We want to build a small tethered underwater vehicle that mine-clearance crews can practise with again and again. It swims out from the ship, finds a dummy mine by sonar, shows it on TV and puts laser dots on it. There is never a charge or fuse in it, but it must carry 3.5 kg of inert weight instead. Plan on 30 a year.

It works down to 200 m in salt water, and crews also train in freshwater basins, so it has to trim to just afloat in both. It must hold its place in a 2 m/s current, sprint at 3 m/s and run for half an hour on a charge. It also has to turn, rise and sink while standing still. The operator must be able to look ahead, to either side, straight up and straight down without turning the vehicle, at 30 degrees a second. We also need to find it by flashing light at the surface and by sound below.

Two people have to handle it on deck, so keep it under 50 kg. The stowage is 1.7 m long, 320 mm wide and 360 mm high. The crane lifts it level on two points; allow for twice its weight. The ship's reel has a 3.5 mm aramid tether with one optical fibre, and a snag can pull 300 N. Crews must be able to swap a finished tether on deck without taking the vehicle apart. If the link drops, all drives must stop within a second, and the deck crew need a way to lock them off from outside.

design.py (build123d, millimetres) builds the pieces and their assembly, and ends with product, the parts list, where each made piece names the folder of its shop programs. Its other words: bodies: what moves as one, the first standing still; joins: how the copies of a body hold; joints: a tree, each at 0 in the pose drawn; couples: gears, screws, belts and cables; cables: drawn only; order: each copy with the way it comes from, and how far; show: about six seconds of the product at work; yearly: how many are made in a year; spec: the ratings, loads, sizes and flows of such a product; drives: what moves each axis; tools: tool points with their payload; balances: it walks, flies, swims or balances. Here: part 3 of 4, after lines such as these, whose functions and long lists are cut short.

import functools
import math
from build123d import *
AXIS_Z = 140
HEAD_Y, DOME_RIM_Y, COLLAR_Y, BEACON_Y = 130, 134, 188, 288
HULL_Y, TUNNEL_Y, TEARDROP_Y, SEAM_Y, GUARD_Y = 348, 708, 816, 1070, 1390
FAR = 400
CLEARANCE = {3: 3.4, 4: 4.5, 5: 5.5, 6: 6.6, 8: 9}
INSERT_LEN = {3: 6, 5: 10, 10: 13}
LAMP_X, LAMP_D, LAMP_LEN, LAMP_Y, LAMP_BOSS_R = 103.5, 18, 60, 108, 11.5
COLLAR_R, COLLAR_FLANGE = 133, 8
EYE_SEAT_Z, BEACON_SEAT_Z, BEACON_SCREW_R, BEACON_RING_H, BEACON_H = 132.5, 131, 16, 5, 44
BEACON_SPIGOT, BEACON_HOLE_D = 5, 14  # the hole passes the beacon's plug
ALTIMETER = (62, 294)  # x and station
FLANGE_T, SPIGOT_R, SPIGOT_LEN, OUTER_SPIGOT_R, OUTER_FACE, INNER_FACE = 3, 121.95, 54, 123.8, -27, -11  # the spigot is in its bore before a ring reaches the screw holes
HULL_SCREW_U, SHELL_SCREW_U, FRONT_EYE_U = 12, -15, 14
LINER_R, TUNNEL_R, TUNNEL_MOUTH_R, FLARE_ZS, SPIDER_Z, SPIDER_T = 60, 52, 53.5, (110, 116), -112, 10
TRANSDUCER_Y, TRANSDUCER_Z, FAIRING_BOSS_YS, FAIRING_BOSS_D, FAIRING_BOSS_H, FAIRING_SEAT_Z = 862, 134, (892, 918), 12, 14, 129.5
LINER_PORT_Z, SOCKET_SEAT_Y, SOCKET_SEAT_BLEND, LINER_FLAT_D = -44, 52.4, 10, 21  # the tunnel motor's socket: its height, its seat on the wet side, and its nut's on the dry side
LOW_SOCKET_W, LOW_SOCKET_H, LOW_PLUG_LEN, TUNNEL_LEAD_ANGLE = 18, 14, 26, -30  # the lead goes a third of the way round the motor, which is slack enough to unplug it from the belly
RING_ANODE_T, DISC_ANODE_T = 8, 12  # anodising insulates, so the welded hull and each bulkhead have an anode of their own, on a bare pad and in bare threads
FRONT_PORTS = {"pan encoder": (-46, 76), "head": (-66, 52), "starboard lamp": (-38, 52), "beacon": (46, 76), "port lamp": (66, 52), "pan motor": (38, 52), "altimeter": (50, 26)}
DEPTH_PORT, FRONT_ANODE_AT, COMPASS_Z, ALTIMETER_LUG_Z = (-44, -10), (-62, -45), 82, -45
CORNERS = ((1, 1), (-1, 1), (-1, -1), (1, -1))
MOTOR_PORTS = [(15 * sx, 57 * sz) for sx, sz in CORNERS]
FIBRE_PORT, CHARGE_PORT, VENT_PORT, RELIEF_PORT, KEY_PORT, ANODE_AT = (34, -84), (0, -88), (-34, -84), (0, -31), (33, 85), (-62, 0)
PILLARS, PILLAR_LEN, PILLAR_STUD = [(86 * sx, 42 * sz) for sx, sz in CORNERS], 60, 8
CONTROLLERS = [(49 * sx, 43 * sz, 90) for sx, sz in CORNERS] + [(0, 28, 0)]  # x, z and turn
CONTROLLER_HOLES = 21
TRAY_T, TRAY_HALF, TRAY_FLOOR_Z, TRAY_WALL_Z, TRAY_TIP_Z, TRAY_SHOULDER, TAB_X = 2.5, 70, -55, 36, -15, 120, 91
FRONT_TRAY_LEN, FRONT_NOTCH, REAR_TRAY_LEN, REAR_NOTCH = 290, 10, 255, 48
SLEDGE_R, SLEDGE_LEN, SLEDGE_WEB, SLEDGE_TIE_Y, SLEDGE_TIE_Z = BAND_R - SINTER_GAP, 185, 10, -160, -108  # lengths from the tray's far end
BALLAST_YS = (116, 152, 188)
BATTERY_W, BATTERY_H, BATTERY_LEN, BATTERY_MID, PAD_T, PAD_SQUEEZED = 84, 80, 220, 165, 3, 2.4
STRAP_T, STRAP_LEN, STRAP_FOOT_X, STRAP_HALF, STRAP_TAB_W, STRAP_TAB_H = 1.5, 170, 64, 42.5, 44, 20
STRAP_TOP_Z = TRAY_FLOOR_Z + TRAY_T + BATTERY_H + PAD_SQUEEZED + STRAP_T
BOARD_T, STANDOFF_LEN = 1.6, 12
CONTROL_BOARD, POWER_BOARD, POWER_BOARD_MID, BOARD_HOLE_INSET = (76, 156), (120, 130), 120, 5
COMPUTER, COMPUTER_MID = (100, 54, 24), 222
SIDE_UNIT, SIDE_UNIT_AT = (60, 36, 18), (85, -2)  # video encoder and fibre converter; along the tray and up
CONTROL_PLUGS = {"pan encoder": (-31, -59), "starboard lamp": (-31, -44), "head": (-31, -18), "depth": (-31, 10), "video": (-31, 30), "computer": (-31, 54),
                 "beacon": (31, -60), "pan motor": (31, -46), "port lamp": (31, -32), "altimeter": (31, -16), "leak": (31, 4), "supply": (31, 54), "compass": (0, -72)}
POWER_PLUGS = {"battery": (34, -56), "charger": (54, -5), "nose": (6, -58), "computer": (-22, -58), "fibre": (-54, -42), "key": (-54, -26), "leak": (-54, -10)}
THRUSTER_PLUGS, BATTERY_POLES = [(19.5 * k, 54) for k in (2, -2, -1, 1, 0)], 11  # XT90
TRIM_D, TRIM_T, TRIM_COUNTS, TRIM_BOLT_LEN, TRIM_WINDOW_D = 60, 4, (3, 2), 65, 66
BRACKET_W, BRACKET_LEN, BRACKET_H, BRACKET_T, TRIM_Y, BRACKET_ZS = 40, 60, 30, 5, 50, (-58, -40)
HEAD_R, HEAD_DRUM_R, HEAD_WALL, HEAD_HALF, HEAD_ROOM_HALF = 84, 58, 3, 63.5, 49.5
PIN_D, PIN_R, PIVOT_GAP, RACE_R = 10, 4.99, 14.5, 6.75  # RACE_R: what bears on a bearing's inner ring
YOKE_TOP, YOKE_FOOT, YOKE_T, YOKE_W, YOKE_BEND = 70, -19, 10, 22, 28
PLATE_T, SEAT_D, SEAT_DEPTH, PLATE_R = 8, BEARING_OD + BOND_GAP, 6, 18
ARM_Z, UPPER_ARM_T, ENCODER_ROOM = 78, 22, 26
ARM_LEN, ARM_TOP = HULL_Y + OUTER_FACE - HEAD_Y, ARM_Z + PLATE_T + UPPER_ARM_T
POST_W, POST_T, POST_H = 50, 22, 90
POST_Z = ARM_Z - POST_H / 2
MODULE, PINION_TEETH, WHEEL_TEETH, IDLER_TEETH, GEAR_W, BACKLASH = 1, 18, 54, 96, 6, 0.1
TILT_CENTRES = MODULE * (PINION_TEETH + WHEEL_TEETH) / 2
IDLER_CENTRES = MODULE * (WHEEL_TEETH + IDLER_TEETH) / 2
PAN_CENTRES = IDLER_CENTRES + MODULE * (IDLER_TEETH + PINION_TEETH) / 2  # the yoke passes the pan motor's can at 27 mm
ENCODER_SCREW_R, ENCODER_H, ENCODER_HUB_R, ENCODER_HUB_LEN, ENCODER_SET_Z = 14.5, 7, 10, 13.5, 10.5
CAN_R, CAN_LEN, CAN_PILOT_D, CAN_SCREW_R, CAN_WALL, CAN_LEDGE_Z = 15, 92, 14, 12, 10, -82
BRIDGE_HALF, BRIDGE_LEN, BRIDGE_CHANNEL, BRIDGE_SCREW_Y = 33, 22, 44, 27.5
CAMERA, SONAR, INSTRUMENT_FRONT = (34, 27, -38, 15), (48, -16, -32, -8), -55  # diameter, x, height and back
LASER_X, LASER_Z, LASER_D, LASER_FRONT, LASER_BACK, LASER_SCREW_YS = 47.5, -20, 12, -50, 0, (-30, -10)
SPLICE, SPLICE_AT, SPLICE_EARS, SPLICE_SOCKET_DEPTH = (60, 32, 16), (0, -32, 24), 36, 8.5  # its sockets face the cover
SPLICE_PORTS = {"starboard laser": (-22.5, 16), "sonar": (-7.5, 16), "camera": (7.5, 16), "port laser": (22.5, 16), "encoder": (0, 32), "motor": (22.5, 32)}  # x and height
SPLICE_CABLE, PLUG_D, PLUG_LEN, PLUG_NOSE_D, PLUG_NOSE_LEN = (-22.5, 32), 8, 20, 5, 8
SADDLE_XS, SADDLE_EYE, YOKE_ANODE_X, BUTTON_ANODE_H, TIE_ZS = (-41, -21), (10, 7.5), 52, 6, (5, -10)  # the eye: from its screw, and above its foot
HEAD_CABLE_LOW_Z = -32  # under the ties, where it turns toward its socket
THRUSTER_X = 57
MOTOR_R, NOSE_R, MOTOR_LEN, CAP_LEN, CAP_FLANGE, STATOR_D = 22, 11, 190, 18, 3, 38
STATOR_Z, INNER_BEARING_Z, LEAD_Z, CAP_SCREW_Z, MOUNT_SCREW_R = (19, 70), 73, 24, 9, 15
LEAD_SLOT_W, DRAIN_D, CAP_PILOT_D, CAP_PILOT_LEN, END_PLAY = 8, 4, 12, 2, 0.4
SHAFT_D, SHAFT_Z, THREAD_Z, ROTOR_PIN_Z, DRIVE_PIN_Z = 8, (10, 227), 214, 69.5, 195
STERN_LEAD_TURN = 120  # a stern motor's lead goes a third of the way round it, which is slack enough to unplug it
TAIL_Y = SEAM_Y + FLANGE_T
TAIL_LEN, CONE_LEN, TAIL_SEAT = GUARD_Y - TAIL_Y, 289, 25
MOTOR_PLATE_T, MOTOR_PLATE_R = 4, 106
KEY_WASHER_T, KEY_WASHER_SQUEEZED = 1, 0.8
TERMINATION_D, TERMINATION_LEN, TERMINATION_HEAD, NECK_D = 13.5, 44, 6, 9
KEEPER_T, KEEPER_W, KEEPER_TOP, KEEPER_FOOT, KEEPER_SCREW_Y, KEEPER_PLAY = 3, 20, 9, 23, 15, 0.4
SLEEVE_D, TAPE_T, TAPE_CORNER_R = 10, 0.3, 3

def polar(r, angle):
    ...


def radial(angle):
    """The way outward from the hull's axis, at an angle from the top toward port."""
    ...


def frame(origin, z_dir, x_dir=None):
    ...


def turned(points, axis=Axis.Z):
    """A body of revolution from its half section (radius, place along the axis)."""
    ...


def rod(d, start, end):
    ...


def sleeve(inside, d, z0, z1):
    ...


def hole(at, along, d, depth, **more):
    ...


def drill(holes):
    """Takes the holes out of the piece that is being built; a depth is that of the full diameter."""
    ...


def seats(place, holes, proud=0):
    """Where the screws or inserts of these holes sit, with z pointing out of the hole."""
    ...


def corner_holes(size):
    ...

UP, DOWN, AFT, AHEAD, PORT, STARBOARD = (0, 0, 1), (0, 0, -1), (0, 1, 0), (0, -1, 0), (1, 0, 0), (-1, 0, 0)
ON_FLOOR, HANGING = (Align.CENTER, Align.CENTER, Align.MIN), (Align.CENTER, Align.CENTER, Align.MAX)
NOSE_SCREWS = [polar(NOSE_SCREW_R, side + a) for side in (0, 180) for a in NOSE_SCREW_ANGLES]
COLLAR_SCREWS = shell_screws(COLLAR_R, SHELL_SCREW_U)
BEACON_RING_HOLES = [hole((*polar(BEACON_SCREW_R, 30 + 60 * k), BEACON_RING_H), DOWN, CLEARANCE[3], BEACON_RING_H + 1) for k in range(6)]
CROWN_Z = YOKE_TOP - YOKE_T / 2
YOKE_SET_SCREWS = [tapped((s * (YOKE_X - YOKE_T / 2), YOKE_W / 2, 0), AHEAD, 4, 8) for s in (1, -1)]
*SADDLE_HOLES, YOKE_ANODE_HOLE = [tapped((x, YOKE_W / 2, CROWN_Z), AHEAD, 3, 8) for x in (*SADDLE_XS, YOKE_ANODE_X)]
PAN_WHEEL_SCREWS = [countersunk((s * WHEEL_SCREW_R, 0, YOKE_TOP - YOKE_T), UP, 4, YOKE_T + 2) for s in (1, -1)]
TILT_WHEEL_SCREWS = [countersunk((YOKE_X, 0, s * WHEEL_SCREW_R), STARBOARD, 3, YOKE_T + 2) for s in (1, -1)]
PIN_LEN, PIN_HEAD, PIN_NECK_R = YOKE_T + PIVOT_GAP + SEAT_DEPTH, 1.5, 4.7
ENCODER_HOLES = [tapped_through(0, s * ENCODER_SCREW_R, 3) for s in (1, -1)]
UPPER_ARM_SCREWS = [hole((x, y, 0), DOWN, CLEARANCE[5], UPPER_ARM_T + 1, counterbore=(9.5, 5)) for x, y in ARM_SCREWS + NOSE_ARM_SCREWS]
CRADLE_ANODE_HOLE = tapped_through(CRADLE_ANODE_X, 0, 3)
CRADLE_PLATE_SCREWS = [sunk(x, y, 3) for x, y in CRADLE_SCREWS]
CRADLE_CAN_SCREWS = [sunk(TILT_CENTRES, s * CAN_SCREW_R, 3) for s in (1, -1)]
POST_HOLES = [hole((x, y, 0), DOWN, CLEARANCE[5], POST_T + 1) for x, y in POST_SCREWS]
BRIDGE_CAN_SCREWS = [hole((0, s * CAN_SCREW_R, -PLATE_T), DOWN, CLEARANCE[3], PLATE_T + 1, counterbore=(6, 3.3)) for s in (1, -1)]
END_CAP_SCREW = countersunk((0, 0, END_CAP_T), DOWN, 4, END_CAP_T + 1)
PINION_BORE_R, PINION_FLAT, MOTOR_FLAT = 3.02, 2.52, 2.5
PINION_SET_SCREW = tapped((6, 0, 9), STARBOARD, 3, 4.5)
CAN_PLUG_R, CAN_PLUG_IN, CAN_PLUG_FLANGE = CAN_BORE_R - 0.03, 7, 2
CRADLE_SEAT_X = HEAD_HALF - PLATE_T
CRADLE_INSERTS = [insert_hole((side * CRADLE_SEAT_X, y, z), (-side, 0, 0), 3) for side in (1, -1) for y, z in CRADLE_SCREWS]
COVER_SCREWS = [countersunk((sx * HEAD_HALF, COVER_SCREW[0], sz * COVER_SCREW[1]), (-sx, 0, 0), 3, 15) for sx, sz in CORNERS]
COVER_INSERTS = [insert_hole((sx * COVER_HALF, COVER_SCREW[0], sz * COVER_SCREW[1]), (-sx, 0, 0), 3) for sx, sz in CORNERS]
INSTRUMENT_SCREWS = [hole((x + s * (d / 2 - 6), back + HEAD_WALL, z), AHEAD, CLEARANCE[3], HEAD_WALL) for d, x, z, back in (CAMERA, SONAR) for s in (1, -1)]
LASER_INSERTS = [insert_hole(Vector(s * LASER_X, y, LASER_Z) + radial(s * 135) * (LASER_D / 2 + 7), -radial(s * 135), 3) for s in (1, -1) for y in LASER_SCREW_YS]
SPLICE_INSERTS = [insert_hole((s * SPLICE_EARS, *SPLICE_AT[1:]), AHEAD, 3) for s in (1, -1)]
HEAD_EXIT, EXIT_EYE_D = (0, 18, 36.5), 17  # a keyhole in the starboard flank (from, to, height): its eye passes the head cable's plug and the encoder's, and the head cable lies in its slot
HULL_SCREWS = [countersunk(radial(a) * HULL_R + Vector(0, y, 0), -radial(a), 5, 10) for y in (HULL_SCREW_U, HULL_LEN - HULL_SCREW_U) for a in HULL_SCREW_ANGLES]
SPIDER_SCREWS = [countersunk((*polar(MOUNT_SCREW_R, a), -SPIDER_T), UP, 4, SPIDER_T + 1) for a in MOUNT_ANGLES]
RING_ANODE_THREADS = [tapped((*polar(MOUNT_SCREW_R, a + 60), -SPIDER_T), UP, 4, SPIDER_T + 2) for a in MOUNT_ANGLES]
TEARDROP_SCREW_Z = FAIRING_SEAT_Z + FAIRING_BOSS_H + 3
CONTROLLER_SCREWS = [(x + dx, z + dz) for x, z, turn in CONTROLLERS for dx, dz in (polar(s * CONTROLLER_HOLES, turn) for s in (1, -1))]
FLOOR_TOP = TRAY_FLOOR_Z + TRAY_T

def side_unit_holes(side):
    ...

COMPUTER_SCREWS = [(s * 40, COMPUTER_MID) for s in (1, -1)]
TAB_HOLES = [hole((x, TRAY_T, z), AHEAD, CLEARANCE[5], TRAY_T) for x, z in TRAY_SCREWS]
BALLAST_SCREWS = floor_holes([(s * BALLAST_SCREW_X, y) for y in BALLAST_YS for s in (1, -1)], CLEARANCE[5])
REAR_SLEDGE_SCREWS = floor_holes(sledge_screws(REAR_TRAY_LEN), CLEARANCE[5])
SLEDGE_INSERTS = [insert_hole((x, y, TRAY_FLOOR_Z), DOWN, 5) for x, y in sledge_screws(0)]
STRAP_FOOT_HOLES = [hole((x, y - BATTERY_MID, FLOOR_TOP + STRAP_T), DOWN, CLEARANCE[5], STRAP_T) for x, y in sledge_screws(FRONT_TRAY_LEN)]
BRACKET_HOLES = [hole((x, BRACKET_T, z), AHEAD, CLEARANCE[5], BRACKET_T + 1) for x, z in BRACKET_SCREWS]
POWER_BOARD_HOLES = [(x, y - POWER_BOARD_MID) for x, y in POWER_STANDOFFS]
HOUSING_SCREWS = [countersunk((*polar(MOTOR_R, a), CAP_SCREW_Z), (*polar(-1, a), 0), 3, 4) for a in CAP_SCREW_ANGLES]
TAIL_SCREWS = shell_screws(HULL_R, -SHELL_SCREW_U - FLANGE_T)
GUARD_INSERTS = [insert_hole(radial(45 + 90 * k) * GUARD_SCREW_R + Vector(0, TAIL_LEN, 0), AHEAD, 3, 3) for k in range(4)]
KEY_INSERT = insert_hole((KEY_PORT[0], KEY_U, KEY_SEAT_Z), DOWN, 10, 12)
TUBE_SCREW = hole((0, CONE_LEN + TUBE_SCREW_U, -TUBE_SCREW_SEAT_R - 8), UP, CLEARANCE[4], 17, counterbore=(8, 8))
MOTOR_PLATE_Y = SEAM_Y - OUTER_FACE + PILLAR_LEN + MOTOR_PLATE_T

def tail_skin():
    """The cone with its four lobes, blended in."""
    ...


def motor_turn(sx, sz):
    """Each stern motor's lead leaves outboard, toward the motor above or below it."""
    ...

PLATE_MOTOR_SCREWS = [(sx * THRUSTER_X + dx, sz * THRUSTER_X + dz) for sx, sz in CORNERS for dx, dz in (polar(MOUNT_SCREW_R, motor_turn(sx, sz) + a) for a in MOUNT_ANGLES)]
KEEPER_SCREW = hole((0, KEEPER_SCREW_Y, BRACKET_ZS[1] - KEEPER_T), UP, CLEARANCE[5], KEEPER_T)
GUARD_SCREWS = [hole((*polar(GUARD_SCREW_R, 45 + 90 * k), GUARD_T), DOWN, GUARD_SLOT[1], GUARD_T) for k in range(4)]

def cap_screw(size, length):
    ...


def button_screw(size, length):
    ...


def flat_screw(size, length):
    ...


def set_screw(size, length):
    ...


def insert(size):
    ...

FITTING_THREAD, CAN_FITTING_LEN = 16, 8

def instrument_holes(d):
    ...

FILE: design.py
def make_instrument(sizes, window_d):
    """A sealed instrument that looks along +Z, with its back on z = 0."""
    d, _, _, back = sizes
    length = back - INSTRUMENT_FRONT
    with BuildPart() as instrument:
        add(turned([(0, 0), (d / 2, 0), (d / 2, length - 1), (d / 2 - 1, length), (window_d / 2, length), (window_d / 2 - 1, length - 1.5), (0, length - 1.5)]))
        drill([hole((x, y, 0), UP, 3, 7) for x, y in instrument_holes(d)])
    return instrument.part


def make_encoder():
    with BuildPart() as encoder:
        add(sleeve(15, 2 * PLATE_R, 0, ENCODER_H))
        drill([hole((0, s * ENCODER_SCREW_R, 0), UP, CLEARANCE[3], ENCODER_H) for s in (1, -1)])
    return encoder.part


ENCODER_SET_SCREW = hole((-ENCODER_HUB_R, 0, ENCODER_SET_Z), PORT, 3, 6)


def make_encoder_rotor():
    """Its hub is locked on the pivot; on the tilt axis it is first pushed against the bearing, which takes up the end play."""
    with BuildPart() as rotor:
        add([sleeve(PIN_D + 0.02, 13.5, 0, ENCODER_H + 0.5), sleeve(PIN_D + 0.02, 2 * ENCODER_HUB_R, ENCODER_H + 0.5, ENCODER_HUB_LEN)])
        drill([ENCODER_SET_SCREW])
    return rotor.part


GEARMOTOR_LEN, GEARMOTOR_SHAFT = 62, PLATE_T + 13


def make_gearmotor_shaft():
    with BuildPart() as shaft:
        add(rod(6, (0, 0, -CAN_WALL - 8), (0, 0, GEARMOTOR_SHAFT)))
        with Locations((MOTOR_FLAT + 1, 0, GEARMOTOR_SHAFT)):
            Box(2, 6, 13, align=HANGING, mode=Mode.SUBTRACT)
    return shaft.part


def make_rotor():
    with BuildPart() as rotor:
        add(turned([(SHAFT_D / 2, CAP_LEN), (6, CAP_LEN), (6, 25), (10, 25), (10, 65), (6, 65), (6, INNER_BEARING_Z - END_PLAY), (SHAFT_D / 2, INNER_BEARING_Z - END_PLAY)]))
        add(rod(3, (-7, 0, ROTOR_PIN_Z), (7, 0, ROTOR_PIN_Z)), mode=Mode.SUBTRACT)
    return rotor.part


def make_altimeter():
    """It looks along -Z; the lug's back is at y = 0."""
    stand = HULL_Y + OUTER_FACE - ALTIMETER[1]
    with BuildPart() as altimeter:
        add(rod(32, (0, -stand, -45), (0, -stand, 25)))
        with Locations((0, -2, 0)):
            Box(60, 4, 16)
        with Locations((0, -stand / 2, 0)):
            Box(16, stand, 16)
        drill([hole((s * 24, 0, 0), AHEAD, CLEARANCE[4], 4) for s in (1, -1)])
    return altimeter.part


def make_patch(skin, x, y, wide, long):
    """Reflective tape on a skin, as seen from above; skin(lift) is the body under it."""
    with BuildPart() as patch:
        with BuildSketch(Plane.XY.offset(20)):
            with Locations((x, y)):
                RectangleRounded(wide, long, TAPE_CORNER_R)
        extrude(amount=FAR)
        add(skin(TAPE_T), mode=Mode.INTERSECT)
        add(skin(0), mode=Mode.SUBTRACT)
    return patch.part


def drum(radius):
    return lambda lift: rod(2 * (radius + lift), (0, -FAR, 0), (0, FAR, 0))


def tail_top(lift):
    return Pos(0, 0, lift) * tail_skin()


# ================================================================ places
def station(y, x=0, z=0):
    return Pos(x, y, AXIS_Z + z)


HEAD = station(HEAD_Y)
HULL = station(HULL_Y)
TAIL = station(TAIL_Y)
FRONT_BULKHEAD = HULL * frame((0, 0, 0), AFT, STARBOARD)
REAR_BULKHEAD = station(SEAM_Y) * frame((0, 0, 0), AHEAD, PORT)
FRONT_WET_Y, FRONT_DRY_Y, REAR_DRY_Y, REAR_WET_Y = HULL_Y + OUTER_FACE, HULL_Y + INNER_FACE, SEAM_Y - INNER_FACE, SEAM_Y - OUTER_FACE
FRONT_TRAY = station(FRONT_DRY_Y)
REAR_TRAY = station(REAR_DRY_Y) * Rot(0, 0, 180)
STRAP = FRONT_TRAY * Pos(0, BATTERY_MID, 0)
CONTROL_Z, POWER_Z = STRAP_TOP_Z - STRAP_T + STANDOFF_LEN, TRAY_FLOOR_Z + STANDOFF_LEN
CONTROL = STRAP * Pos(0, 0, CONTROL_Z)
POWER = station(REAR_DRY_Y - POWER_BOARD_MID, 0, POWER_Z)
UPPER = HEAD * frame((0, 0, ARM_TOP), UP, AFT)

LOWER = HEAD * frame((0, 0, ARM_Z), DOWN, AFT)
GEAR_SIDE = HEAD * frame((HEAD_HALF, 0, 0), PORT, AFT)
CABLE_SIDE = HEAD * frame((-HEAD_HALF, 0, 0), STARBOARD, AFT)
ENCODERS = [HEAD * frame((0, 0, ARM_TOP - PLATE_T), DOWN, AFT), CABLE_SIDE]
POST = station(FRONT_WET_Y - POST_T, 0, POST_Z) * frame((0, 0, 0), AHEAD, PORT)
BRIDGE = LOWER * Pos(PAN_CENTRES, 0, 0) * Rot(180, 0, 0)
IDLER = LOWER * Pos(IDLER_CENTRES, 0, 0)
PIVOTS = [LOWER, GEAR_SIDE, CABLE_SIDE, IDLER * Pos(0, 0, 1 + GEAR_W)]
END_CAPS = [HEAD * Pos(0, 0, ARM_TOP), HEAD * Pos(0, IDLER_CENTRES, ARM_Z + PLATE_T)]
SADDLES = [HEAD * frame(h["at"], AFT, STARBOARD) for h in SADDLE_HOLES]
BUTTON_ANODES = seats(HEAD, [YOKE_ANODE_HOLE]) + seats(GEAR_SIDE, [CRADLE_ANODE_HOLE])  # the ceramic bearings insulate yoke and head from the front bulkhead's anode
CANS = [BRIDGE * Pos(0, 0, -2 * PLATE_T), GEAR_SIDE * Pos(TILT_CENTRES, 0, -PLATE_T) * Rot(0, 0, 180)]
CAN_PLUGS = [can * Pos(0, 0, CAN_LEDGE_Z) * Rot(180, 0, 0) for can in CANS]
MOTOR_SHAFTS = [CANS[0], CANS[1] * Rot(0, 0, 180 + 180 / PINION_TEETH)]
PINIONS = [place * Pos(0, 0, PLATE_T + 1) for place in MOTOR_SHAFTS]
MOTOR_PLATE = station(MOTOR_PLATE_Y) * frame((0, 0, 0), AHEAD, PORT)
MOTORS = [station(MOTOR_PLATE_Y, sx * THRUSTER_X, sz * THRUSTER_X) * frame((0, 0, 0), AFT, radial(90 - motor_turn(sx, sz))) for sx, sz in CORNERS]
MOTORS.append(station(TUNNEL_Y, 0, SPIDER_Z + SPIDER_T) * Rot(0, 0, 180 + TUNNEL_LEAD_ANGLE))
SPLICE_BOX = HEAD * frame(SPLICE_AT, AFT, PORT)
SPLICE_FACE = SPLICE_AT[1] + SPLICE[2]
KEEPER, TERMINATION_Y = station(MOTOR_PLATE_Y - MOTOR_PLATE_T), MOTOR_PLATE_Y - MOTOR_PLATE_T - KEEPER_T
TERMINATION = station(TERMINATION_Y) * frame((0, 0, 0), AFT, PORT)
TUBE = station(TAIL_Y + CONE_LEN) * frame((0, 0, 0), AFT, PORT)
GUARD = station(GUARD_Y) * frame((0, 0, 0), AFT, PORT)
BEACON = station(BEACON_Y, 0, BEACON_SEAT_Z)
BEACON_TOP = BEACON * Pos(0, 0, BEACON_H)
KEY = TAIL * Pos(KEY_INSERT["at"]) * Pos(0, 0, KEY_WASHER_SQUEEZED)
EYES = [station(HULL_Y + FRONT_EYE_U, 0, EYE_SEAT_Z), station(SEAM_Y - SHELL_SCREW_U, 0, EYE_SEAT_Z)]
BARS = [REAR_TRAY * Pos(0, y, TRAY_FLOOR_Z) for y in BALLAST_YS]
SLEDGES = [FRONT_TRAY * Pos(0, FRONT_TRAY_LEN, 0), REAR_TRAY * Pos(0, REAR_TRAY_LEN, 0)]
PROBE, PROBE_Z = (16, 10, 4), -114  # its tips are wet when 50 ml lie in the bay
PROBES = [sledge * frame((0, SLEDGE_TIE_Y, PROBE_Z), AHEAD, PORT) for sledge in SLEDGES]
BRACKETS = [station(FRONT_WET_Y, 0, BRACKET_ZS[0]) * Rot(0, 0, 180), station(MOTOR_PLATE_Y, 0, BRACKET_ZS[1])]
TRIM_DISCS = [bracket * Pos(0, TRIM_Y, -TRIM_T * (k + 1)) for bracket, count in zip(BRACKETS, TRIM_COUNTS) for k in range(count)]
SIDE_UNITS = [tray * frame((side * (TRAY_HALF - TRAY_T), *SIDE_UNIT_AT), (-side, 0, 0), AFT) for tray, side in ((FRONT_TRAY, -1), (REAR_TRAY, 1))]
SIDE_UNIT_HOLES, COMPUTER_HOLES = [(22, 0), (-22, 0)], [(x, 0) for x, _ in COMPUTER_SCREWS]


def facing(y, way, points):
    return [station(y, x, z) * frame((0, 0, 0), way, PORT) for x, z in points]


# Every unit outside the bulkheads plugs in from the wet side. A socket's crimped contacts are pushed into their dry plug after it is screwed in.
THICK_LEAD, THIN_LEAD, THICK_PLUG_LEN, THIN_PLUG_LEN = 5.5, 3, 52, 40
NOSE_SOCKETS = [name for name in FRONT_PORTS if name != "head"]
TRANSDUCER = station(TRANSDUCER_Y, 0, TRANSDUCER_Z)

# Screws: name -> (standard, size, length, where each sits); inserts: name -> (size, where each sits). Threads in metal are locked with medium threadlocker, those in acrylic and PVC with silicone.
# Anode, post and arm screws go in with conductive zinc paste instead. Their threads and the seats of their heads are bare, so they bond post and arms to the front bulkhead and its anode.
SCREWS = {
    "Dome screw": ("ISO4762", 4, 70, facing(COLLAR_Y + COLLAR_FLANGE, AFT, NOSE_SCREWS)),
    "Collar screw": ("ISO10642", 4, 16, seats(HULL, COLLAR_SCREWS)),
    "Beacon screw": ("ISO4762", 3, 55, seats(BEACON_TOP, BEACON_RING_HOLES)),
    "Pin set screw": ("ISO4026", 4, 6, seats(HEAD, YOKE_SET_SCREWS, PIN_NECK_R + 6 - YOKE_W / 2)),
    "Pan wheel screw": ("ISO10642", 4, 16, seats(HEAD, PAN_WHEEL_SCREWS)),
    "Tilt wheel screw": ("ISO10642", 3, 16, seats(HEAD, TILT_WHEEL_SCREWS)),
    "Arm screw": ("ISO4762", 5, 35, seats(UPPER, UPPER_ARM_SCREWS[:2])),
    "Arm nose screw": ("ISO4762", 5, 25, seats(UPPER, UPPER_ARM_SCREWS[2:])),
    "Post screw": ("ISO4762", 5, 30, seats(POST, POST_HOLES)),
    "Bridge screw": ("ISO4762", 4, 22, [LOWER * Pos(PAN_CENTRES, s * BRIDGE_SCREW_Y, 2 * PLATE_T) for s in (1, -1)]),
    "End cap screw": ("ISO10642", 4, 10, [seats(cap, [END_CAP_SCREW])[0] for cap in END_CAPS]),
    "Saddle screw": ("ISO7380", 3, 8, [saddle * Pos(0, 0, 2) for saddle in SADDLES]),
    "Button anode screw": ("ISO7380", 3, 12, [anode * Pos(0, 0, BUTTON_ANODE_H) for anode in BUTTON_ANODES]),
    "Can screw": ("ISO4762", 3, 10, seats(BRIDGE, BRIDGE_CAN_SCREWS) + seats(GEAR_SIDE, CRADLE_CAN_SCREWS)),
    "Pinion set screw": ("ISO4026", 3, 3, [seats(place, [PINION_SET_SCREW], MOTOR_FLAT - 3)[0] for place in PINIONS]),
    "Encoder screw": ("ISO4762", 3, 12, [place for encoder in ENCODERS for place in seats(encoder, ENCODER_HOLES, ENCODER_H)]),
    "Encoder set screw": ("ISO4026", 3, 5, [seats(encoder, [ENCODER_SET_SCREW])[0] for encoder in ENCODERS]),
    "Cradle screw": ("ISO4762", 3, 10, seats(GEAR_SIDE, CRADLE_PLATE_SCREWS) + seats(CABLE_SIDE, CRADLE_PLATE_SCREWS)),
    "Cover screw": ("ISO10642", 3, 20, seats(HEAD, COVER_SCREWS)),
    "Instrument screw": ("ISO4762", 3, 8, seats(HEAD, INSTRUMENT_SCREWS)),
    "Laser clamp screw": ("ISO4026", 3, 6, seats(HEAD, LASER_INSERTS, -1)),
    "Splice screw": ("ISO4762", 3, 8, seats(HEAD, SPLICE_INSERTS, 3)),
    "Altimeter screw": ("ISO4762", 4, 10, facing(FRONT_WET_Y - 4, AHEAD, [(ALTIMETER[0] + s * 24, ALTIMETER_LUG_Z) for s in (1, -1)])),
    "Compass screw": ("ISO4762", 3, 8, facing(FRONT_DRY_Y + 3, AFT, [(s * CONTROLLER_HOLES, COMPASS_Z) for s in (1, -1)])),
    "Hull screw": ("ISO10642", 5, 16, seats(HULL, HULL_SCREWS)),
    "Teardrop screw": ("ISO4762", 4, 10, [station(y, 0, TEARDROP_SCREW_Z) for y in FAIRING_BOSS_YS]),
    "Tray screw": ("ISO4762", 5, 10, seats(FRONT_TRAY, TAB_HOLES) + seats(REAR_TRAY, TAB_HOLES)),
    "Ballast screw": ("ISO7380", 5, 12, seats(REAR_TRAY, BALLAST_SCREWS)),
    "Sledge screw": ("ISO7380", 5, 12, seats(STRAP, STRAP_FOOT_HOLES) + seats(REAR_TRAY, REAR_SLEDGE_SCREWS)),
    "Bracket screw": ("ISO4762", 5, 12, [place for bracket in BRACKETS for place in seats(bracket, BRACKET_HOLES)]),
    "Board screw": ("ISO7380", 3, 8, [CONTROL * Pos(x, y, BOARD_T) for x, y in corner_holes(CONTROL_BOARD)] + [POWER * Pos(x, y, BOARD_T) for x, y in POWER_BOARD_HOLES]),
    "Unit screw": ("ISO7380", 3, 8, seats(FRONT_TRAY, side_unit_holes(-1)) + seats(REAR_TRAY, side_unit_holes(1)) + [REAR_TRAY * frame((x, y, TRAY_FLOOR_Z), DOWN) for x, y in COMPUTER_SCREWS]),
    "Controller screw": ("ISO4762", 3, 8, facing(REAR_DRY_Y - 3, AHEAD, CONTROLLER_SCREWS)),
    "Anode screw": ("ISO4762", 5, 20, facing(REAR_WET_Y + DISC_ANODE_T, AFT, [ANODE_AT]) + facing(FRONT_WET_Y - DISC_ANODE_T, AHEAD, [FRONT_ANODE_AT])),
    "Ring anode screw": ("ISO4762", 4, 16, seats(MOTORS[4], RING_ANODE_THREADS, RING_ANODE_T)),
    "Cap screw": ("ISO10642", 3, 8, [place for motor in MOTORS for place in seats(motor, HOUSING_SCREWS)]),
    "Motor screw": ("ISO4762", 4, 12, facing(MOTOR_PLATE_Y - MOTOR_PLATE_T, AHEAD, PLATE_MOTOR_SCREWS)),
    "Spider screw": ("ISO10642", 4, 16, seats(MOTORS[4], SPIDER_SCREWS)),
    "Keeper screw": ("ISO4762", 5, 10, seats(KEEPER, [KEEPER_SCREW])),
    "Tube screw": ("ISO4762", 4, 12, seats(TAIL, [TUBE_SCREW])),
    "Plate screw": ("ISO4762", 5, 12, facing(MOTOR_PLATE_Y, AFT, PILLARS)),
    "Tail screw": ("ISO10642", 4, 16, seats(TAIL, TAIL_SCREWS)),
    "Guard screw": ("ISO7380", 3, 16, seats(GUARD, GUARD_SCREWS)),
}
INSERTS = {
    "Head insert": (3, seats(HEAD, CRADLE_INSERTS + LASER_INSERTS + SPLICE_INSERTS)),
    "Cover insert": (3, seats(HEAD, COVER_INSERTS)),
    "Sledge insert": (5, [place for sledge in SLEDGES for place in seats(sledge, SLEDGE_INSERTS)]),
    "Guard insert": (3, seats(TAIL, GUARD_INSERTS)),
    "Key insert": (10, seats(TAIL, [KEY_INSERT])),
}


def screws(name):
    standard, size, length, places = SCREWS[name]
    screw = {"ISO4762": cap_screw, "ISO7380": button_screw, "ISO10642": flat_screw, "ISO4026": set_screw}[standard](size, length)
    return [place * screw for place in places]


def inserts(name):
    size, places = INSERTS[name]
    return [place * insert(size) for place in places]


def each(places, piece, shift=0):
    return [place * Pos(0, 0, shift) * piece for place in places]


# ================================================================ cables
def route(corners, radius):
    """Points and directions along straight runs between corners (x, station, height), joined by bends of that radius, or of a corner's fourth number."""
    points, radii = [Vector(x, y, AXIS_Z + z) for x, y, z, *_ in corners], [(*corner, radius)[3] for corner in corners]
    ways = [(b - a).normalized() for a, b in zip(points, points[1:])]
    out = [(points[0], ways[0])]
    for corner, radius, before, after in zip(points[1:], radii[1:], ways, ways[1:]):
        angle = math.radians(before.get_angle(after))
        reach = radius * math.tan(angle / 2)
        middle = corner + (after - before).normalized() * radius * (1 / math.cos(angle / 2) - 1)
        out += [(corner - before * reach, before), *[(middle, (before + after).normalized())] * (angle > 0.9), (corner + after * reach, after)]
    out.append((points[-1], ways[-1]))
    return [(p, w) for k, (p, w) in enumerate(out) if k == 0 or (p - out[k - 1][0]).length > 0.5]


def cable(d, corners, finish="black rubber", body="hull", radius=None):
    return {"d": d, "finish": finish, "through": [[body, [round(v, 2) for v in p], [round(v, 4) for v in w]] for p, w in route(corners, radius or 3.2 * d)]}


def in_head(*corners):
    return [(x, HEAD_Y + y, *rest) for x, y, *rest in corners]


def to_control(name, lane_z):
    """Down to a plug of the control board."""
    x, y = CONTROL_PLUGS[name]
    return [(x, FRONT_DRY_Y + BATTERY_MID + y, z) for z in (lane_z, CONTROL_Z + BOARD_T)]


def to_power(plug, lane_z):
    x, y = plug
    return [(x, REAR_DRY_Y - POWER_BOARD_MID + y, z) for z in (lane_z, POWER_Z + BOARD_T)]


def to_socket(name, y):
    """From station y aft into its plug on the front bulkhead."""
    x, z = FRONT_PORTS[name]
    return [(x, y, z), (x, FRONT_WET_Y - (THICK_PLUG_LEN if name == "head" else THIN_PLUG_LEN), z)]


def from_socket(name, lane_z):
    """From the dry side of its socket to the control board."""
    x, z = FRONT_PORTS[name]
    rise = [(x, 362, z), (x, 392, lane_z)] if abs(z - lane_z) > 10 else [(x, 400, z)]
    return [(x, FRONT_DRY_Y, z), *rise, *to_control(name, lane_z)]


def from_probe(sledge, lane_z):
    """Out between the runners, and up the tray's side."""
    end = -SLEDGE_LEN - 8
    corners = [(0, SLEDGE_TIE_Y - PROBE[2], PROBE_Z), (0, end + 16, PROBE_Z), (0, end, -80), (80, end, -62), (80, end, lane_z)]
    return [tuple((sledge * Pos(corner)).position - Vector(0, 0, AXIS_Z)) for corner in corners]


def to_splice(name, y):
    """From y in the head forward through its plug to the contacts in the splice box."""
    x, z = SPLICE_PORTS[name]
    return [(x, y, z), (x, SPLICE_FACE - SPLICE_SOCKET_DEPTH, z)]


def tunnel_lead():
    """From the stator round the motor, and up into its plug."""
    z, plug_y, plug_z = SPIDER_Z + SPIDER_T + LEAD_Z, SOCKET_SEAT_Y - LOW_SOCKET_H / 2, LINER_PORT_Z - LOW_SOCKET_W / 2 - LOW_PLUG_LEN
    corners = [(*polar(STATOR_D / 2, TUNNEL_LEAD_ANGLE), z), (*polar(40, TUNNEL_LEAD_ANGLE), z), (*polar(54, TUNNEL_LEAD_ANGLE + 45), plug_z - 18), (0, plug_y, plug_z - 18), (0, plug_y, plug_z)]
    return cable(THICK_LEAD, [(x, TUNNEL_Y + y, height) for x, y, height in corners])


def stern_lead(sx, sz, x, z):
    """From the stator round the motor, and forward through the motor plate into its plug at x and z."""
    y, plug_y, angle = MOTOR_PLATE_Y + LEAD_Z, REAR_WET_Y + THICK_PLUG_LEN, STERN_LEAD_TURN - 180
    bow = [(sx * (THRUSTER_X + out), y, sz * (THRUSTER_X + up)) for out, up in (polar(STATOR_D / 2, angle), polar(45, angle), polar(51, angle - 45))]
    return cable(THICK_LEAD, [*bow, (x, plug_y + 24, z), (x, plug_y, z)])


def head_cable():
    """Tilt winds it round the encoder, between head and yoke, at 29 to 54 mm of radius. Two saddles hold it on the yoke's crown.
    Pan swings a bow of 198 mm from there, under the gears, to two ties low on the motor's can; it bends on 21 mm or more."""
    _, exit_y, exit_z = HEAD_EXIT
    x, saddle_y, can_y = -HEAD_HALF - 8.5, YOKE_W / 2 + SADDLE_EYE[1], PAN_CENTRES - CAN_R - THICK_LEAD / 2
    runs = {"head": in_head((SPLICE_CABLE[0], SPLICE_FACE, SPLICE_CABLE[1]), (SPLICE_CABLE[0], exit_y, exit_z - 2), (x, exit_y, exit_z), (x, -36, exit_z, 36), (x, -36, 0)),
            "pan yoke": in_head((x, 15, -33), (x, 41, -22, 38), (x, 41, 20, 30), (x, saddle_y, CROWN_Z), (40, saddle_y, CROWN_Z, 22), (27, 50, CROWN_Z - 1)),
            "hull": in_head((10, can_y - 24, CROWN_Z - 3), (0, can_y, CROWN_Z - 4, 24), *[(x, can_y, HEAD_CABLE_LOW_Z) for x in (0, FRONT_PORTS["head"][0])]) + to_socket("head", HEAD_Y + can_y)}
    parts = [cable(THICK_LEAD, corners, body=body) for body, corners in runs.items()]
    return {**parts[0], "through": [point for part in parts for point in part["through"]]}


def cables():
    eye_z, flank, lead_end = HEAD_EXIT[2] + 4, -HEAD_HALF - 3, CAN_LEDGE_Z - CAN_PLUG_FLANGE - CAN_FITTING_LEN
    (_, camera_x, camera_z, camera_y), (_, sonar_x, sonar_z, sonar_y) = CAMERA, SONAR
    head = [cable(2.5, in_head((camera_x, camera_y, camera_z), (camera_x, 28, camera_z), (4, 28, camera_z), (4, 14, -13), *to_splice("camera", 14)), body="head"),
            cable(3, in_head((sonar_x, sonar_y, sonar_z), (sonar_x, 30, sonar_z), (-8, 15, -8), *to_splice("sonar", 15)), body="head"),
            cable(THIN_LEAD, in_head((CRADLE_SEAT_X + lead_end, TILT_CENTRES, 0), (-47, TILT_CENTRES, 0), (-47, TILT_CENTRES, 24), *to_splice("motor", TILT_CENTRES)), body="head"),
            cable(2.5, in_head((flank, HEAD_EXIT[0], PLATE_R), (flank, HEAD_EXIT[0], eye_z), (-38, HEAD_EXIT[0], eye_z), (-22, 24, eye_z), *to_splice("encoder", 24)), body="head"),
            *[cable(2.5, in_head((s * LASER_X, LASER_BACK, LASER_Z), (s * LASER_X, 24, LASER_Z), (s * 42, 14, 0), *to_splice(name, 14)), body="head") for name, s in (("port laser", 1), ("starboard laser", -1))]]
    encoder_z, can_y, can_z = ARM_TOP - PLATE_T - ENCODER_H / 2, HEAD_Y + PAN_CENTRES, ARM_Z - 2 * PLATE_T + lead_end
    # The lights' leads let the nose slide 130 mm forward, which bares their plugs.
    wet_leads = {"pan encoder": in_head((-PLATE_R, 0, encoder_z), (-30, 0, encoder_z), (-30, 70, encoder_z)) + to_socket("pan encoder", 250),
                 "pan motor": [(0, can_y, can_z), (0, can_y, can_z - 12), (FRONT_PORTS["pan motor"][0], can_y, can_z - 12), *to_socket("pan motor", can_y)],
                 "altimeter": [(*ALTIMETER, ALTIMETER_LUG_Z + 25), (*ALTIMETER, -2), (FRONT_PORTS["altimeter"][0], 264, -2), *to_socket("altimeter", 264)],
                 "beacon": [(0, BEACON_Y, BEACON_SEAT_Z - BEACON_SPIGOT), (0, BEACON_Y, 116), (32, BEACON_Y, 115), (46, 312, 106), (68, 312, 92), (60, 255, 100), *to_socket("beacon", 255)],
                 **{name: [(s * LAMP_X, LAMP_Y + LAMP_LEN, 0), (s * LAMP_X, 300, 0), (s * 97, 300, 45), (s * 80, 256, 84), *to_socket(name, 256)] for name, s in (("port lamp", 1), ("starboard lamp", -1))}}
    lanes = {"pan encoder": 72, "pan motor": 78, "altimeter": 90, "beacon": 72, "port lamp": 84, "starboard lamp": 78}
    nose = [head_cable(), cable(THICK_LEAD, from_socket("head", 84), "grey plastic")]
    for name, corners in wet_leads.items():
        nose += [cable(THIN_LEAD, corners), cable(THIN_LEAD, from_socket(name, lanes[name]), "grey plastic")]
    # The leads that reach the rear bulkhead and its tray from the hull lie in folds: these draw out 230 mm before they are unplugged.
    unit_y, unit_z = SIDE_UNIT_AT[0], SIDE_UNIT_AT[1] + SIDE_UNIT[1] / 2
    video_y, fibre_y, computer_y, computer_z = FRONT_DRY_Y + unit_y, REAR_DRY_Y - unit_y, REAR_DRY_Y - COMPUTER_MID, FLOOR_TOP + COMPUTER[2]
    battery_end, (key_x, key_y) = FRONT_DRY_Y + BATTERY_MID + BATTERY_LEN / 2, POWER_PLUGS["key"]
    pole_x, pole_y = POWER_PLUGS["battery"]
    inside = [cable(3, [(DEPTH_PORT[0], FRONT_DRY_Y + 28, DEPTH_PORT[1]), (DEPTH_PORT[0], 380, DEPTH_PORT[1]), (-20, 380, 92), *to_control("depth", 92)], "grey plastic"),
              cable(3, [(0, FRONT_DRY_Y + 12, COMPASS_Z), *to_control("compass", COMPASS_Z)], "grey plastic"),
              cable(4, [(-58, video_y + 15, unit_z), (-58, video_y + 15, 66), (-58, to_control("video", 0)[0][1], 66), *to_control("video", 66)], "blue plastic"),
              *[cable(6.5, [(15, battery_end, 4 * s - 4), (15, 631, 4 * s - 4), (78, 664, 8 + 4 * s), (80, 966 - 4 * s, 8 + 4 * s), (72, 966 - 4 * s, 74 - 4 * s),
                            *to_power((pole_x + s * BATTERY_POLES / 2, pole_y), 74 - 4 * s)], finish) for s, finish in ((1, "red rubber"), (-1, "black rubber"))],
              cable(2, from_probe(SLEDGES[0], 62) + to_control("leak", 62), "grey plastic"),
              cable(2, from_probe(SLEDGES[1], 56) + to_power(POWER_PLUGS["leak"], 56), "grey plastic"),
              cable(5, to_control("supply", 74)[::-1] + [(72, 650, 50), (72, 900, 50), (58, 900, 95), (40, 812, 95), (40, 812, 8), *to_power(POWER_PLUGS["nose"], 8)], "red plastic"),
              cable(6, to_control("computer", 74)[::-1] + [(-72, 650, 40), (-80, 945, 48), (-62, 945, 90), (-38, computer_y, 90), (-38, computer_y, computer_z)], "blue plastic"),
              cable(4, [(-22, computer_y + 10, computer_z), (-22, computer_y + 10, -8), *to_power(POWER_PLUGS["computer"], -8)], "grey plastic"),
              cable(4, [(-5, computer_y, computer_z), (-5, computer_y, 30), (-58, fibre_y - 15, 30), (-58, fibre_y - 15, unit_z)], "blue plastic"),
              cable(3, [(-58, fibre_y - SIDE_UNIT[0] / 2, -10), (-64, 940, -10), *to_power(POWER_PLUGS["fibre"], -10)], "red plastic"),
              cable(3, [(0, TRANSDUCER_Y, TRANSDUCER_Z - FITTING_THREAD), (0, TRANSDUCER_Y, 98), (0, 950, 98), (14, 950, 72), (34, computer_y, 72), (34, computer_y, computer_z)], "grey plastic"),
              *[cable(1.6, [(KEY_PORT[0] + s, REAR_DRY_Y, KEY_PORT[1]), (KEY_PORT[0] + s, 1020, KEY_PORT[1]), (s - 25, 975, 60), *to_power((key_x, key_y - s), 20)], "grey plastic", radius=10) for s in (1, -1)],
              cable(4, [(0, REAR_DRY_Y, CHARGE_PORT[1]), (0, 1052, CHARGE_PORT[1]), (10, 1052, -8), (10, 1005, -8), (54, 1005, -8), *to_power(POWER_PLUGS["charger"], -8)], "red plastic")]
    face, thrusters = REAR_DRY_Y - 12, []
    for (sx, sz), (x, z), (cx, cz, _), plug in zip(CORNERS, MOTOR_PORTS, CONTROLLERS, THRUSTER_PLUGS):
        thrusters += [stern_lead(sx, sz, x, z),
                      cable(THICK_LEAD, [(x, REAR_DRY_Y, z), (x, 1050, z), (cx + 4 * sx, 1050, cz + 11 * sz), (cx + 4 * sx, face, cz + 11 * sz)])]
        supply = [(cx, face, cz - sz * 11)] + ([(cx, 1050, cz + 11), (cx, 1050, 2)] if sz < 0 else [])
        thrusters.append(cable(5, supply + to_power(plug, supply[-1][2]), "red rubber"))
    x, z, _ = CONTROLLERS[4]
    thrusters += [tunnel_lead(),
                  cable(THICK_LEAD, [(0, TUNNEL_Y + SOCKET_SEAT_Y + FITTING_THREAD, LINER_PORT_Z), (0, 802, LINER_PORT_Z), (0, 802, -84), (50, 802, -84), (50, 796, 6), (-45, 796, 6),
                                     (-45, 796, z + 22), (9, 796, z + 22), (9, 1020, z + 22), (9, 1045, z), (9, face, z)]),
                  cable(5, [(-8, face, z), *to_power(THRUSTER_PLUGS[4], z)], "red rubber")]
    # The practice vehicle runs on a reusable 3.5 mm aramid and fibre tether from the ship's reel. Its termination on the motor plate takes the pull; the black sleeve keeps it off the guard.
    lead = [(0, TERMINATION_Y + TERMINATION_LEN, 0), (0, 1630, 0), (-50, 1696, 0), (-126, 1706, 0)]
    plug_y, (fibre_x, fibre_z) = REAR_WET_Y + THIN_PLUG_LEN, FIBRE_PORT
    tether = [cable(THIN_LEAD, [(fibre_x, REAR_DRY_Y, fibre_z), (fibre_x, 1064, fibre_z), (0, 1064, -70), (0, 1062, -27), (-60, 1060, 10), (-60, fibre_y + SIDE_UNIT[0] / 2, 10)], "yellow plastic"),
              cable(THIN_LEAD, [(0, TERMINATION_Y - TERMINATION_HEAD, 0), (0, 1106, 0), (26, 1106, -54), (26, plug_y + 15, -54), (fibre_x, plug_y + 15, fibre_z), (fibre_x, plug_y, fibre_z)], "yellow plastic", radius=15),
              cable(SLEEVE_D, lead, radius=70),
              cable(3.5, [lead[-1], (-190, 1715, 0), (-324, 1790, 0)], "yellow plastic", radius=150)]
    return head + nose + inside + thrusters + tether


# ================================================================ order of assembly
def copies(name, *numbers):
    return [f"{name}-{n}" for n in numbers]


def way_of(place):
    return [round(v, 6) for v in (place * Pos(0, 0, 1)).position - place.position]


def put(names, way=None, travel=40, **more):
    step = {"put": [names] if isinstance(names, str) else names, **more}
    return {**step, "from": list(way), "travel": travel} if way else step

def drive(name, *numbers):
    """Steps for these screws or inserts, or for all of that name; those that go in the same way share a step."""
    places = {**SCREWS, **INSERTS}[name][-1]
    length = SCREWS[name][2] if name in SCREWS else INSERT_LEN[INSERTS[name][0]]
    steps = {}
    for n in numbers or range(1, len(places) + 1):
        steps.setdefault(tuple(way_of(places[n - 1])), []).append(f"{name}-{n}")
    return [put(names, way, length + 6) for way, names in steps.items()]


def group(name, *steps):
    return {"group": name, "steps": [s for step in steps for s in (step if isinstance(step, list) else [step])]}


def back(way):
    return [-v for v in way]


def bearing(kind, n):
    return [f"{kind} bearing inner-{n}", f"{kind} bearing outer-{n}"]


def thruster_steps(n):
    out = way_of(MOTORS[n - 1])
    side = way_of(MOTORS[n - 1] * Rot(0, 90, 0))
    return [group(f"rotor {n}", put(f"Propeller shaft-{n}"), put(f"Rotor-{n}", back(out), 70), put(f"Rotor pin-{n}", side, 16), put(bearing("Motor", 2 * n - 1), back(out), 12)),
            group(f"motor {n}", put(f"Motor housing-{n}"), put(f"Nose bush-{n}", out, 20), put(bearing("Motor", 2 * n), back(out), 80), put(f"Stator-{n}", back(out), 70),
                  put(f"@rotor {n}", back(out), 230), put(f"Motor cap-{n}", back(out), 20), drive("Cap screw", 3 * n - 2, 3 * n - 1, 3 * n))]


def propeller_steps(n):
    out = way_of(MOTORS[n - 1])
    return [group(f"propeller {n}", put(PROPELLERS[n - 1]), put(f"Hub sleeve-{n}", back(out), 30)),
            put(f"Drive pin-{n}", way_of(MOTORS[n - 1] * Rot(0, -90, 0)), 14), put(f"@propeller {n}", out), put(f"Propeller washer-{n}", out, 15), put(f"Propeller nut-{n}", out, 15)]


def head_motor_steps(n):
    out = way_of(CANS[n - 1])
    return [group(f"can plug {n}", put(f"Can plug-{n}"), put(f"Can O-ring-{n}", out, 6), put(f"Can penetrator-{n}", back(out), 12)),
            group(f"head motor {n}", put(f"Motor can-{n}"), put(f"Can bush-{n}", out, 15), put(f"Lip seal-{n}", out, 6), put([f"Gearmotor-{n}", f"Gearmotor shaft-{n}"], back(out), 120),
                  put(f"@can plug {n}", back(out), 20), put(f"Ring nut-{n}", back(out), 12))]


def sledge_steps(n):
    return [group(f"sledge {n}", put(f"Sledge-{n}"), drive("Sledge insert", *range(4 * n - 3, 4 * n + 1)), put(f"Leak probe-{n}", way_of(PROBES[n - 1]), 30)), put(f"@sledge {n}", DOWN, 70),
            *drive("Sledge screw", *range(4 * n - 3, 4 * n + 1))]


def bracket_steps(n, way):
    return [group(f"trim bracket {n}", put(f"Trim bracket-{n}"), put(f"Trim bolt-{n}", UP, 70)), put(f"@trim bracket {n}", way, 10), *drive("Bracket screw", 2 * n - 1, 2 * n)]


def pinion_steps(n):
    return [put(f"Pinion-{n}", way_of(CANS[n - 1]), 16), *drive("Pinion set screw", n)]


PROPELLERS = ["Right propeller-1", "Left propeller-1", "Right propeller-2", "Left propeller-2", "Tunnel propeller-1"]
INSTRUMENT_PLUGS = copies("Instrument plug", *range(1, len(SPLICE_PORTS) + 1))


def order():
    return group(
        "vehicle",
        group("liner", put("Tunnel liner-1"), put("Spider-1", DOWN, 30)),
        put("Hull-1"), put("@liner", UP, 270), put("Tunnel weld-1", UP, 30), put("Tunnel weld-2", DOWN, 30), put(["Port boss-1", *copies("Fairing boss", 1, 2)], UP, 15),
        put("Tunnel socket-1", path=[[0, -20, 0], [0, 0, 220]]), put("Socket nut-1", AFT, 330),
        *[thruster_steps(n) for n in range(1, 6)],
        group("tunnel thruster", put("@motor 5"), propeller_steps(5)), put("@tunnel thruster", UP, 240), drive("Spider screw"), put("Ring anode-1", DOWN, 30), drive("Ring anode screw"),
        put("Transponder-1", UP, 20), put("Teardrop-1", UP, 45), drive("Teardrop screw"),
        group("front tray", put("Front tray-1"), put("Battery-1", UP, 100), put("Battery pad-1", UP, 10),
              group("strap", put("Battery strap-1"), put(copies("Standoff", 1, 2, 3, 4), DOWN, 15)), put("@strap", UP, 100),
              sledge_steps(1),
              put("Video encoder-1", UP, 60), drive("Unit screw", 1, 2), put("Control board-1", UP, 10), drive("Board screw", 1, 2, 3, 4)),
        group("front end", put("Front bulkhead-1"), put("Index pin-1", DOWN, 10), put(copies("Hull O-ring", 1, 2), AFT, 35), put(["Head socket-1", *copies("Nose socket", *range(1, len(NOSE_SOCKETS) + 1))], AHEAD, 20), put("Depth sensor-1", AFT, 75),
              put("Anode-2", AHEAD, 20), drive("Anode screw", 2), put("Compass-1", AFT, 60), drive("Compass screw"), put("@front tray", AFT, 60), drive("Tray screw", 1, 2, 3, 4)),
        put("@front end", AHEAD, 300), drive("Hull screw", *range(1, 7)),
        group("rear tray", put("Rear tray-1"), put(copies("Standoff", 5, 6, 7, 8), DOWN, 15), put("Computer-1", UP, 90), drive("Unit screw", 5, 6),
              put(copies("Ballast bar", *range(1, len(BARS) + 1)), DOWN, 10), drive("Ballast screw"), sledge_steps(2),
              put("Power board-1", UP, 90), drive("Board screw", 5, 6, 7, 8), put("Fibre converter-1", UP, 60), drive("Unit screw", 3, 4)),
        group("rear end", put("Rear bulkhead-1"), put("Index pin-2", DOWN, 10), put(copies("Hull O-ring", 3, 4), AHEAD, 35),
              put(copies("Thruster socket", 1, 2, 3, 4) + ["Fibre socket-1", "Charging socket-1", "Vent plug-1", "Relief valve-1", "Reed switch-1", "Anode-1"] + copies("Pillar", 1, 2, 3, 4), AFT, 20), drive("Anode screw", 1),
              put(copies("Motor controller", 1, 2, 3, 4, 5), AHEAD, 60), drive("Controller screw"), put("@rear tray", AHEAD, 60), drive("Tray screw", 5, 6, 7, 8)),
        put("@rear end", AFT, 270), drive("Hull screw", *range(7, 13)),
        head_motor_steps(1), head_motor_steps(2),
        group("gear side", put("Cradle plate-1"), put(bearing("Pivot", 2), PORT, 10), put("Stop pin-2", PORT, 10), put("@head motor 2", STARBOARD, 30), drive("Can screw", 3, 4), pinion_steps(2),
              put("Button anode-2", PORT, 10), drive("Button anode screw", 2)),
        group("cable side", put("Cradle plate-2"), put(bearing("Pivot", 3), STARBOARD, 10)),
        group("cover", put("Head cover-1"), drive("Cover insert")),
        group("head", put("Head carrier-1"), drive("Head insert"), put(["Camera-1", "Sonar-1", "Laser-1", "Laser-2"], AHEAD, 80), drive("Instrument screw"), drive("Laser clamp screw"),
              put("Splice box-1", AFT, 100), drive("Splice screw"), put("@gear side", PORT, 100), put("@cable side", STARBOARD, 15), drive("Cradle screw"),
              put(["Encoder-2", "Encoder rotor-2"], STARBOARD, 10), drive("Encoder screw", 3, 4),
              *[put(plug, path=[[0, 10, 0], [0, 0, 8], [0, 80, 0]]) for plug in INSTRUMENT_PLUGS],
              put("@cover", AFT, 70), drive("Cover screw"), put("Wheel-1", PORT, 15)),
        group("gimbal", put("Pan yoke-1"), put("Pan wheel-1", UP, 10), drive("Pan wheel screw"), put(["Button anode-1", *copies("Cable saddle", 1, 2)], AFT, 20), drive("Button anode screw", 1), drive("Saddle screw"),
              put("@head", DOWN, 90), put("Pivot pin-1", PORT, 35), put("Pivot pin-2", STARBOARD, 35), drive("Tilt wheel screw"), drive("Pin set screw")),
        group("pan drive", put("Motor bridge-1"), put("@head motor 1", DOWN, 30), drive("Can screw", 1, 2), pinion_steps(1)),
        group("idler", put("Idler-1"), put(bearing("Pivot", 4), DOWN, 10), put("Idler sleeve-1", DOWN, 18), put("Idler shim-1", UP, 12)),
        group("upper arm", put("Upper arm-1"), put(bearing("Spindle", 1), UP, 10), put(["Encoder-1", "Encoder rotor-1"], DOWN, 20), drive("Encoder screw", 1, 2)),
        group("arm", put("Lower arm-1"), put(bearing("Pivot", 1), DOWN, 10), put("Stop pin-1", DOWN, 10), put(copies("Fork dowel", 4, 5), UP, 12),
              put("@idler", DOWN, 12), put("End cap-2", UP, 10), drive("End cap screw", 2), put("@pan drive", DOWN, 20), drive("Bridge screw"), put("@upper arm", UP, 15), drive("Arm nose screw")),
        group("post", put("Fork post-1"), put("Fork dowel-1", UP, 12), put(copies("Fork dowel", 2, 3), AFT, 12)),
        put("@post", AHEAD, 30), drive("Post screw"), put("Altimeter-1", AHEAD, 30), drive("Altimeter screw"), bracket_steps(1, AHEAD),
        put("@arm", UP, 130), drive("Arm screw"), put("@gimbal", DOWN, 45), put("End cap-1", UP, 10), drive("End cap screw", 1), drive("Encoder set screw"), put(copies("Cable tie", 1, 2), in_place="tied"),
        *[group(f"side block {n}", put(f"Side block-{n}"), put(f"Lamp-{n}", AHEAD, 40)) for n in (1, 2)],
        group("nose", put("Collar-1"), put("Beacon-1", UP, 10), put("Beacon ring-1", UP, 35), drive("Beacon screw"),
              put(["@side block 1"], AHEAD, 60), put(["@side block 2"], AHEAD, 60), put("Dome-1", AHEAD, 40), drive("Dome screw")),
        put("@nose", AHEAD, 430), drive("Collar screw"),
        group("stern drive", put("Motor plate-1"), bracket_steps(2, AFT), *[put(f"@motor {n}", AFT, 10) for n in range(1, 5)], drive("Motor screw")),
        put("@stern drive", AFT, 20), drive("Plate screw"),
        group("tail", put("Tail-1"), drive("Guard insert"), drive("Key insert")), put("@tail", AFT, 320), drive("Tail screw"),
        *[propeller_steps(n) for n in range(1, 5)], put("Tether tube-1", AFT, 60), drive("Tube screw"), put("Guard-1", AFT, 130), drive("Guard screw"),
        # The finished tether, with the boot on it, goes plug first through tube and motor plate; it is locked and plugged in through the hand hole.
        put("Tether termination-1", AFT, 380), put("Tether keeper-1", DOWN, 150), drive("Keeper screw"), put("Boot-1", AFT, 20),
        put(copies("Cross patch", 1, 2) + copies("Side patch", 1, 2, 3) + ["Collar patch-1", "Cone patch-1", "Key patch-1", "Vent patch-1"], UP, 10),
        *[put(f"Trim disc-{n}", DOWN, 90) for n in range(1, len(TRIM_DISCS) + 1)], put(copies("Trim nut", 1, 2), DOWN, 80),
        put(["Front eye spacer-1", "Rear eye spacer-1"], UP, 12), put(copies("Lifting eye", 1, 2), UP, 30), group("key", put("Key-1"), put("Key magnet-1", DOWN, 8), put("Key washer-1", DOWN, 40)), put("@key", UP, 40),
    )["steps"]


# ================================================================ pieces, joins and joints
ALUMINIUM, SHEET_ALUMINIUM, STAINLESS, BRONZE, ACETAL = "aluminium 6061-T6", "aluminium 5052-H32", "stainless steel 316", "phosphor bronze", "acetal (POM)"
YELLOW, BLACK, BLACK_PAINT, ANODISED = "#d2d200 paint", "#141414 plastic", "#141414 paint", "#18181a anodised"
MADE = {
    "Hull": (ALUMINIUM, YELLOW), "Tunnel liner": (ALUMINIUM, BLACK_PAINT), "Spider": (ALUMINIUM, BLACK_PAINT), "Fairing boss": (ALUMINIUM, YELLOW), "Port boss": (ALUMINIUM, BLACK_PAINT), "Teardrop": ("PA12", BLACK),
    "Front bulkhead": (ALUMINIUM, ANODISED), "Rear bulkhead": (ALUMINIUM, ANODISED),
    "Front tray": (SHEET_ALUMINIUM, "aluminium"), "Rear tray": (SHEET_ALUMINIUM, "aluminium"), "Battery strap": (SHEET_ALUMINIUM, "aluminium"),
    "Battery pad": ("rubber EPDM", "black rubber"), "Ballast bar": ("stainless steel 304", "stainless steel"), "Control board": ("FR4", "green plastic"), "Power board": ("FR4", "green plastic"),
    "Dome": ("acrylic", "clear"), "Side block": ("acrylic", "clear"), "Collar": ("PVC", BLACK), "Beacon ring": (STAINLESS, "stainless steel"),
    **{name: (ALUMINIUM, ANODISED) for name in ("Fork post", "Upper arm", "Lower arm", "Motor bridge", "Pan yoke", "Cradle plate", "Motor can", "Can plug", "Motor housing", "Motor cap", "Trim bracket")},
    **{name: (STAINLESS, "stainless steel") for name in ("Pan wheel", "Pinion", "Pivot pin", "Idler sleeve", "End cap", "Front eye spacer", "Rear eye spacer", "Trim disc", "Hub sleeve", "Tether keeper")},
    "Wheel": (BRONZE, "bronze"), "Idler": (BRONZE, "bronze"), "Ring nut": (ACETAL, BLACK), "Sledge": ("PA12", "white plastic"),
    "Head carrier": ("PA12", BLACK), "Head cover": ("PA12", BLACK), "Propeller shaft": (STAINLESS, "stainless steel"),
    "Right propeller": ("PA12", "#a01818 plastic"), "Left propeller": ("PA12", "#b8b000 plastic"), "Tail": ("PA12", YELLOW), "Guard": ("PA12", YELLOW),
    "Motor plate": (SHEET_ALUMINIUM, ANODISED), "Tether tube": (ACETAL, "#d2d200 plastic"), "Boot": ("rubber CR", "black rubber"), "Key": ("PVC", BLACK),
}


def bought(name, finish, material, grams, **more):
    return {"bought": name, "finish": finish, "material": material, "grams": grams, **more}


def male(d, pitch, length=FITTING_THREAD):
    return [{"male": True, "d": d, "pitch": pitch, "from": [0, 0, 0], "to": [0, 0, -length]}]
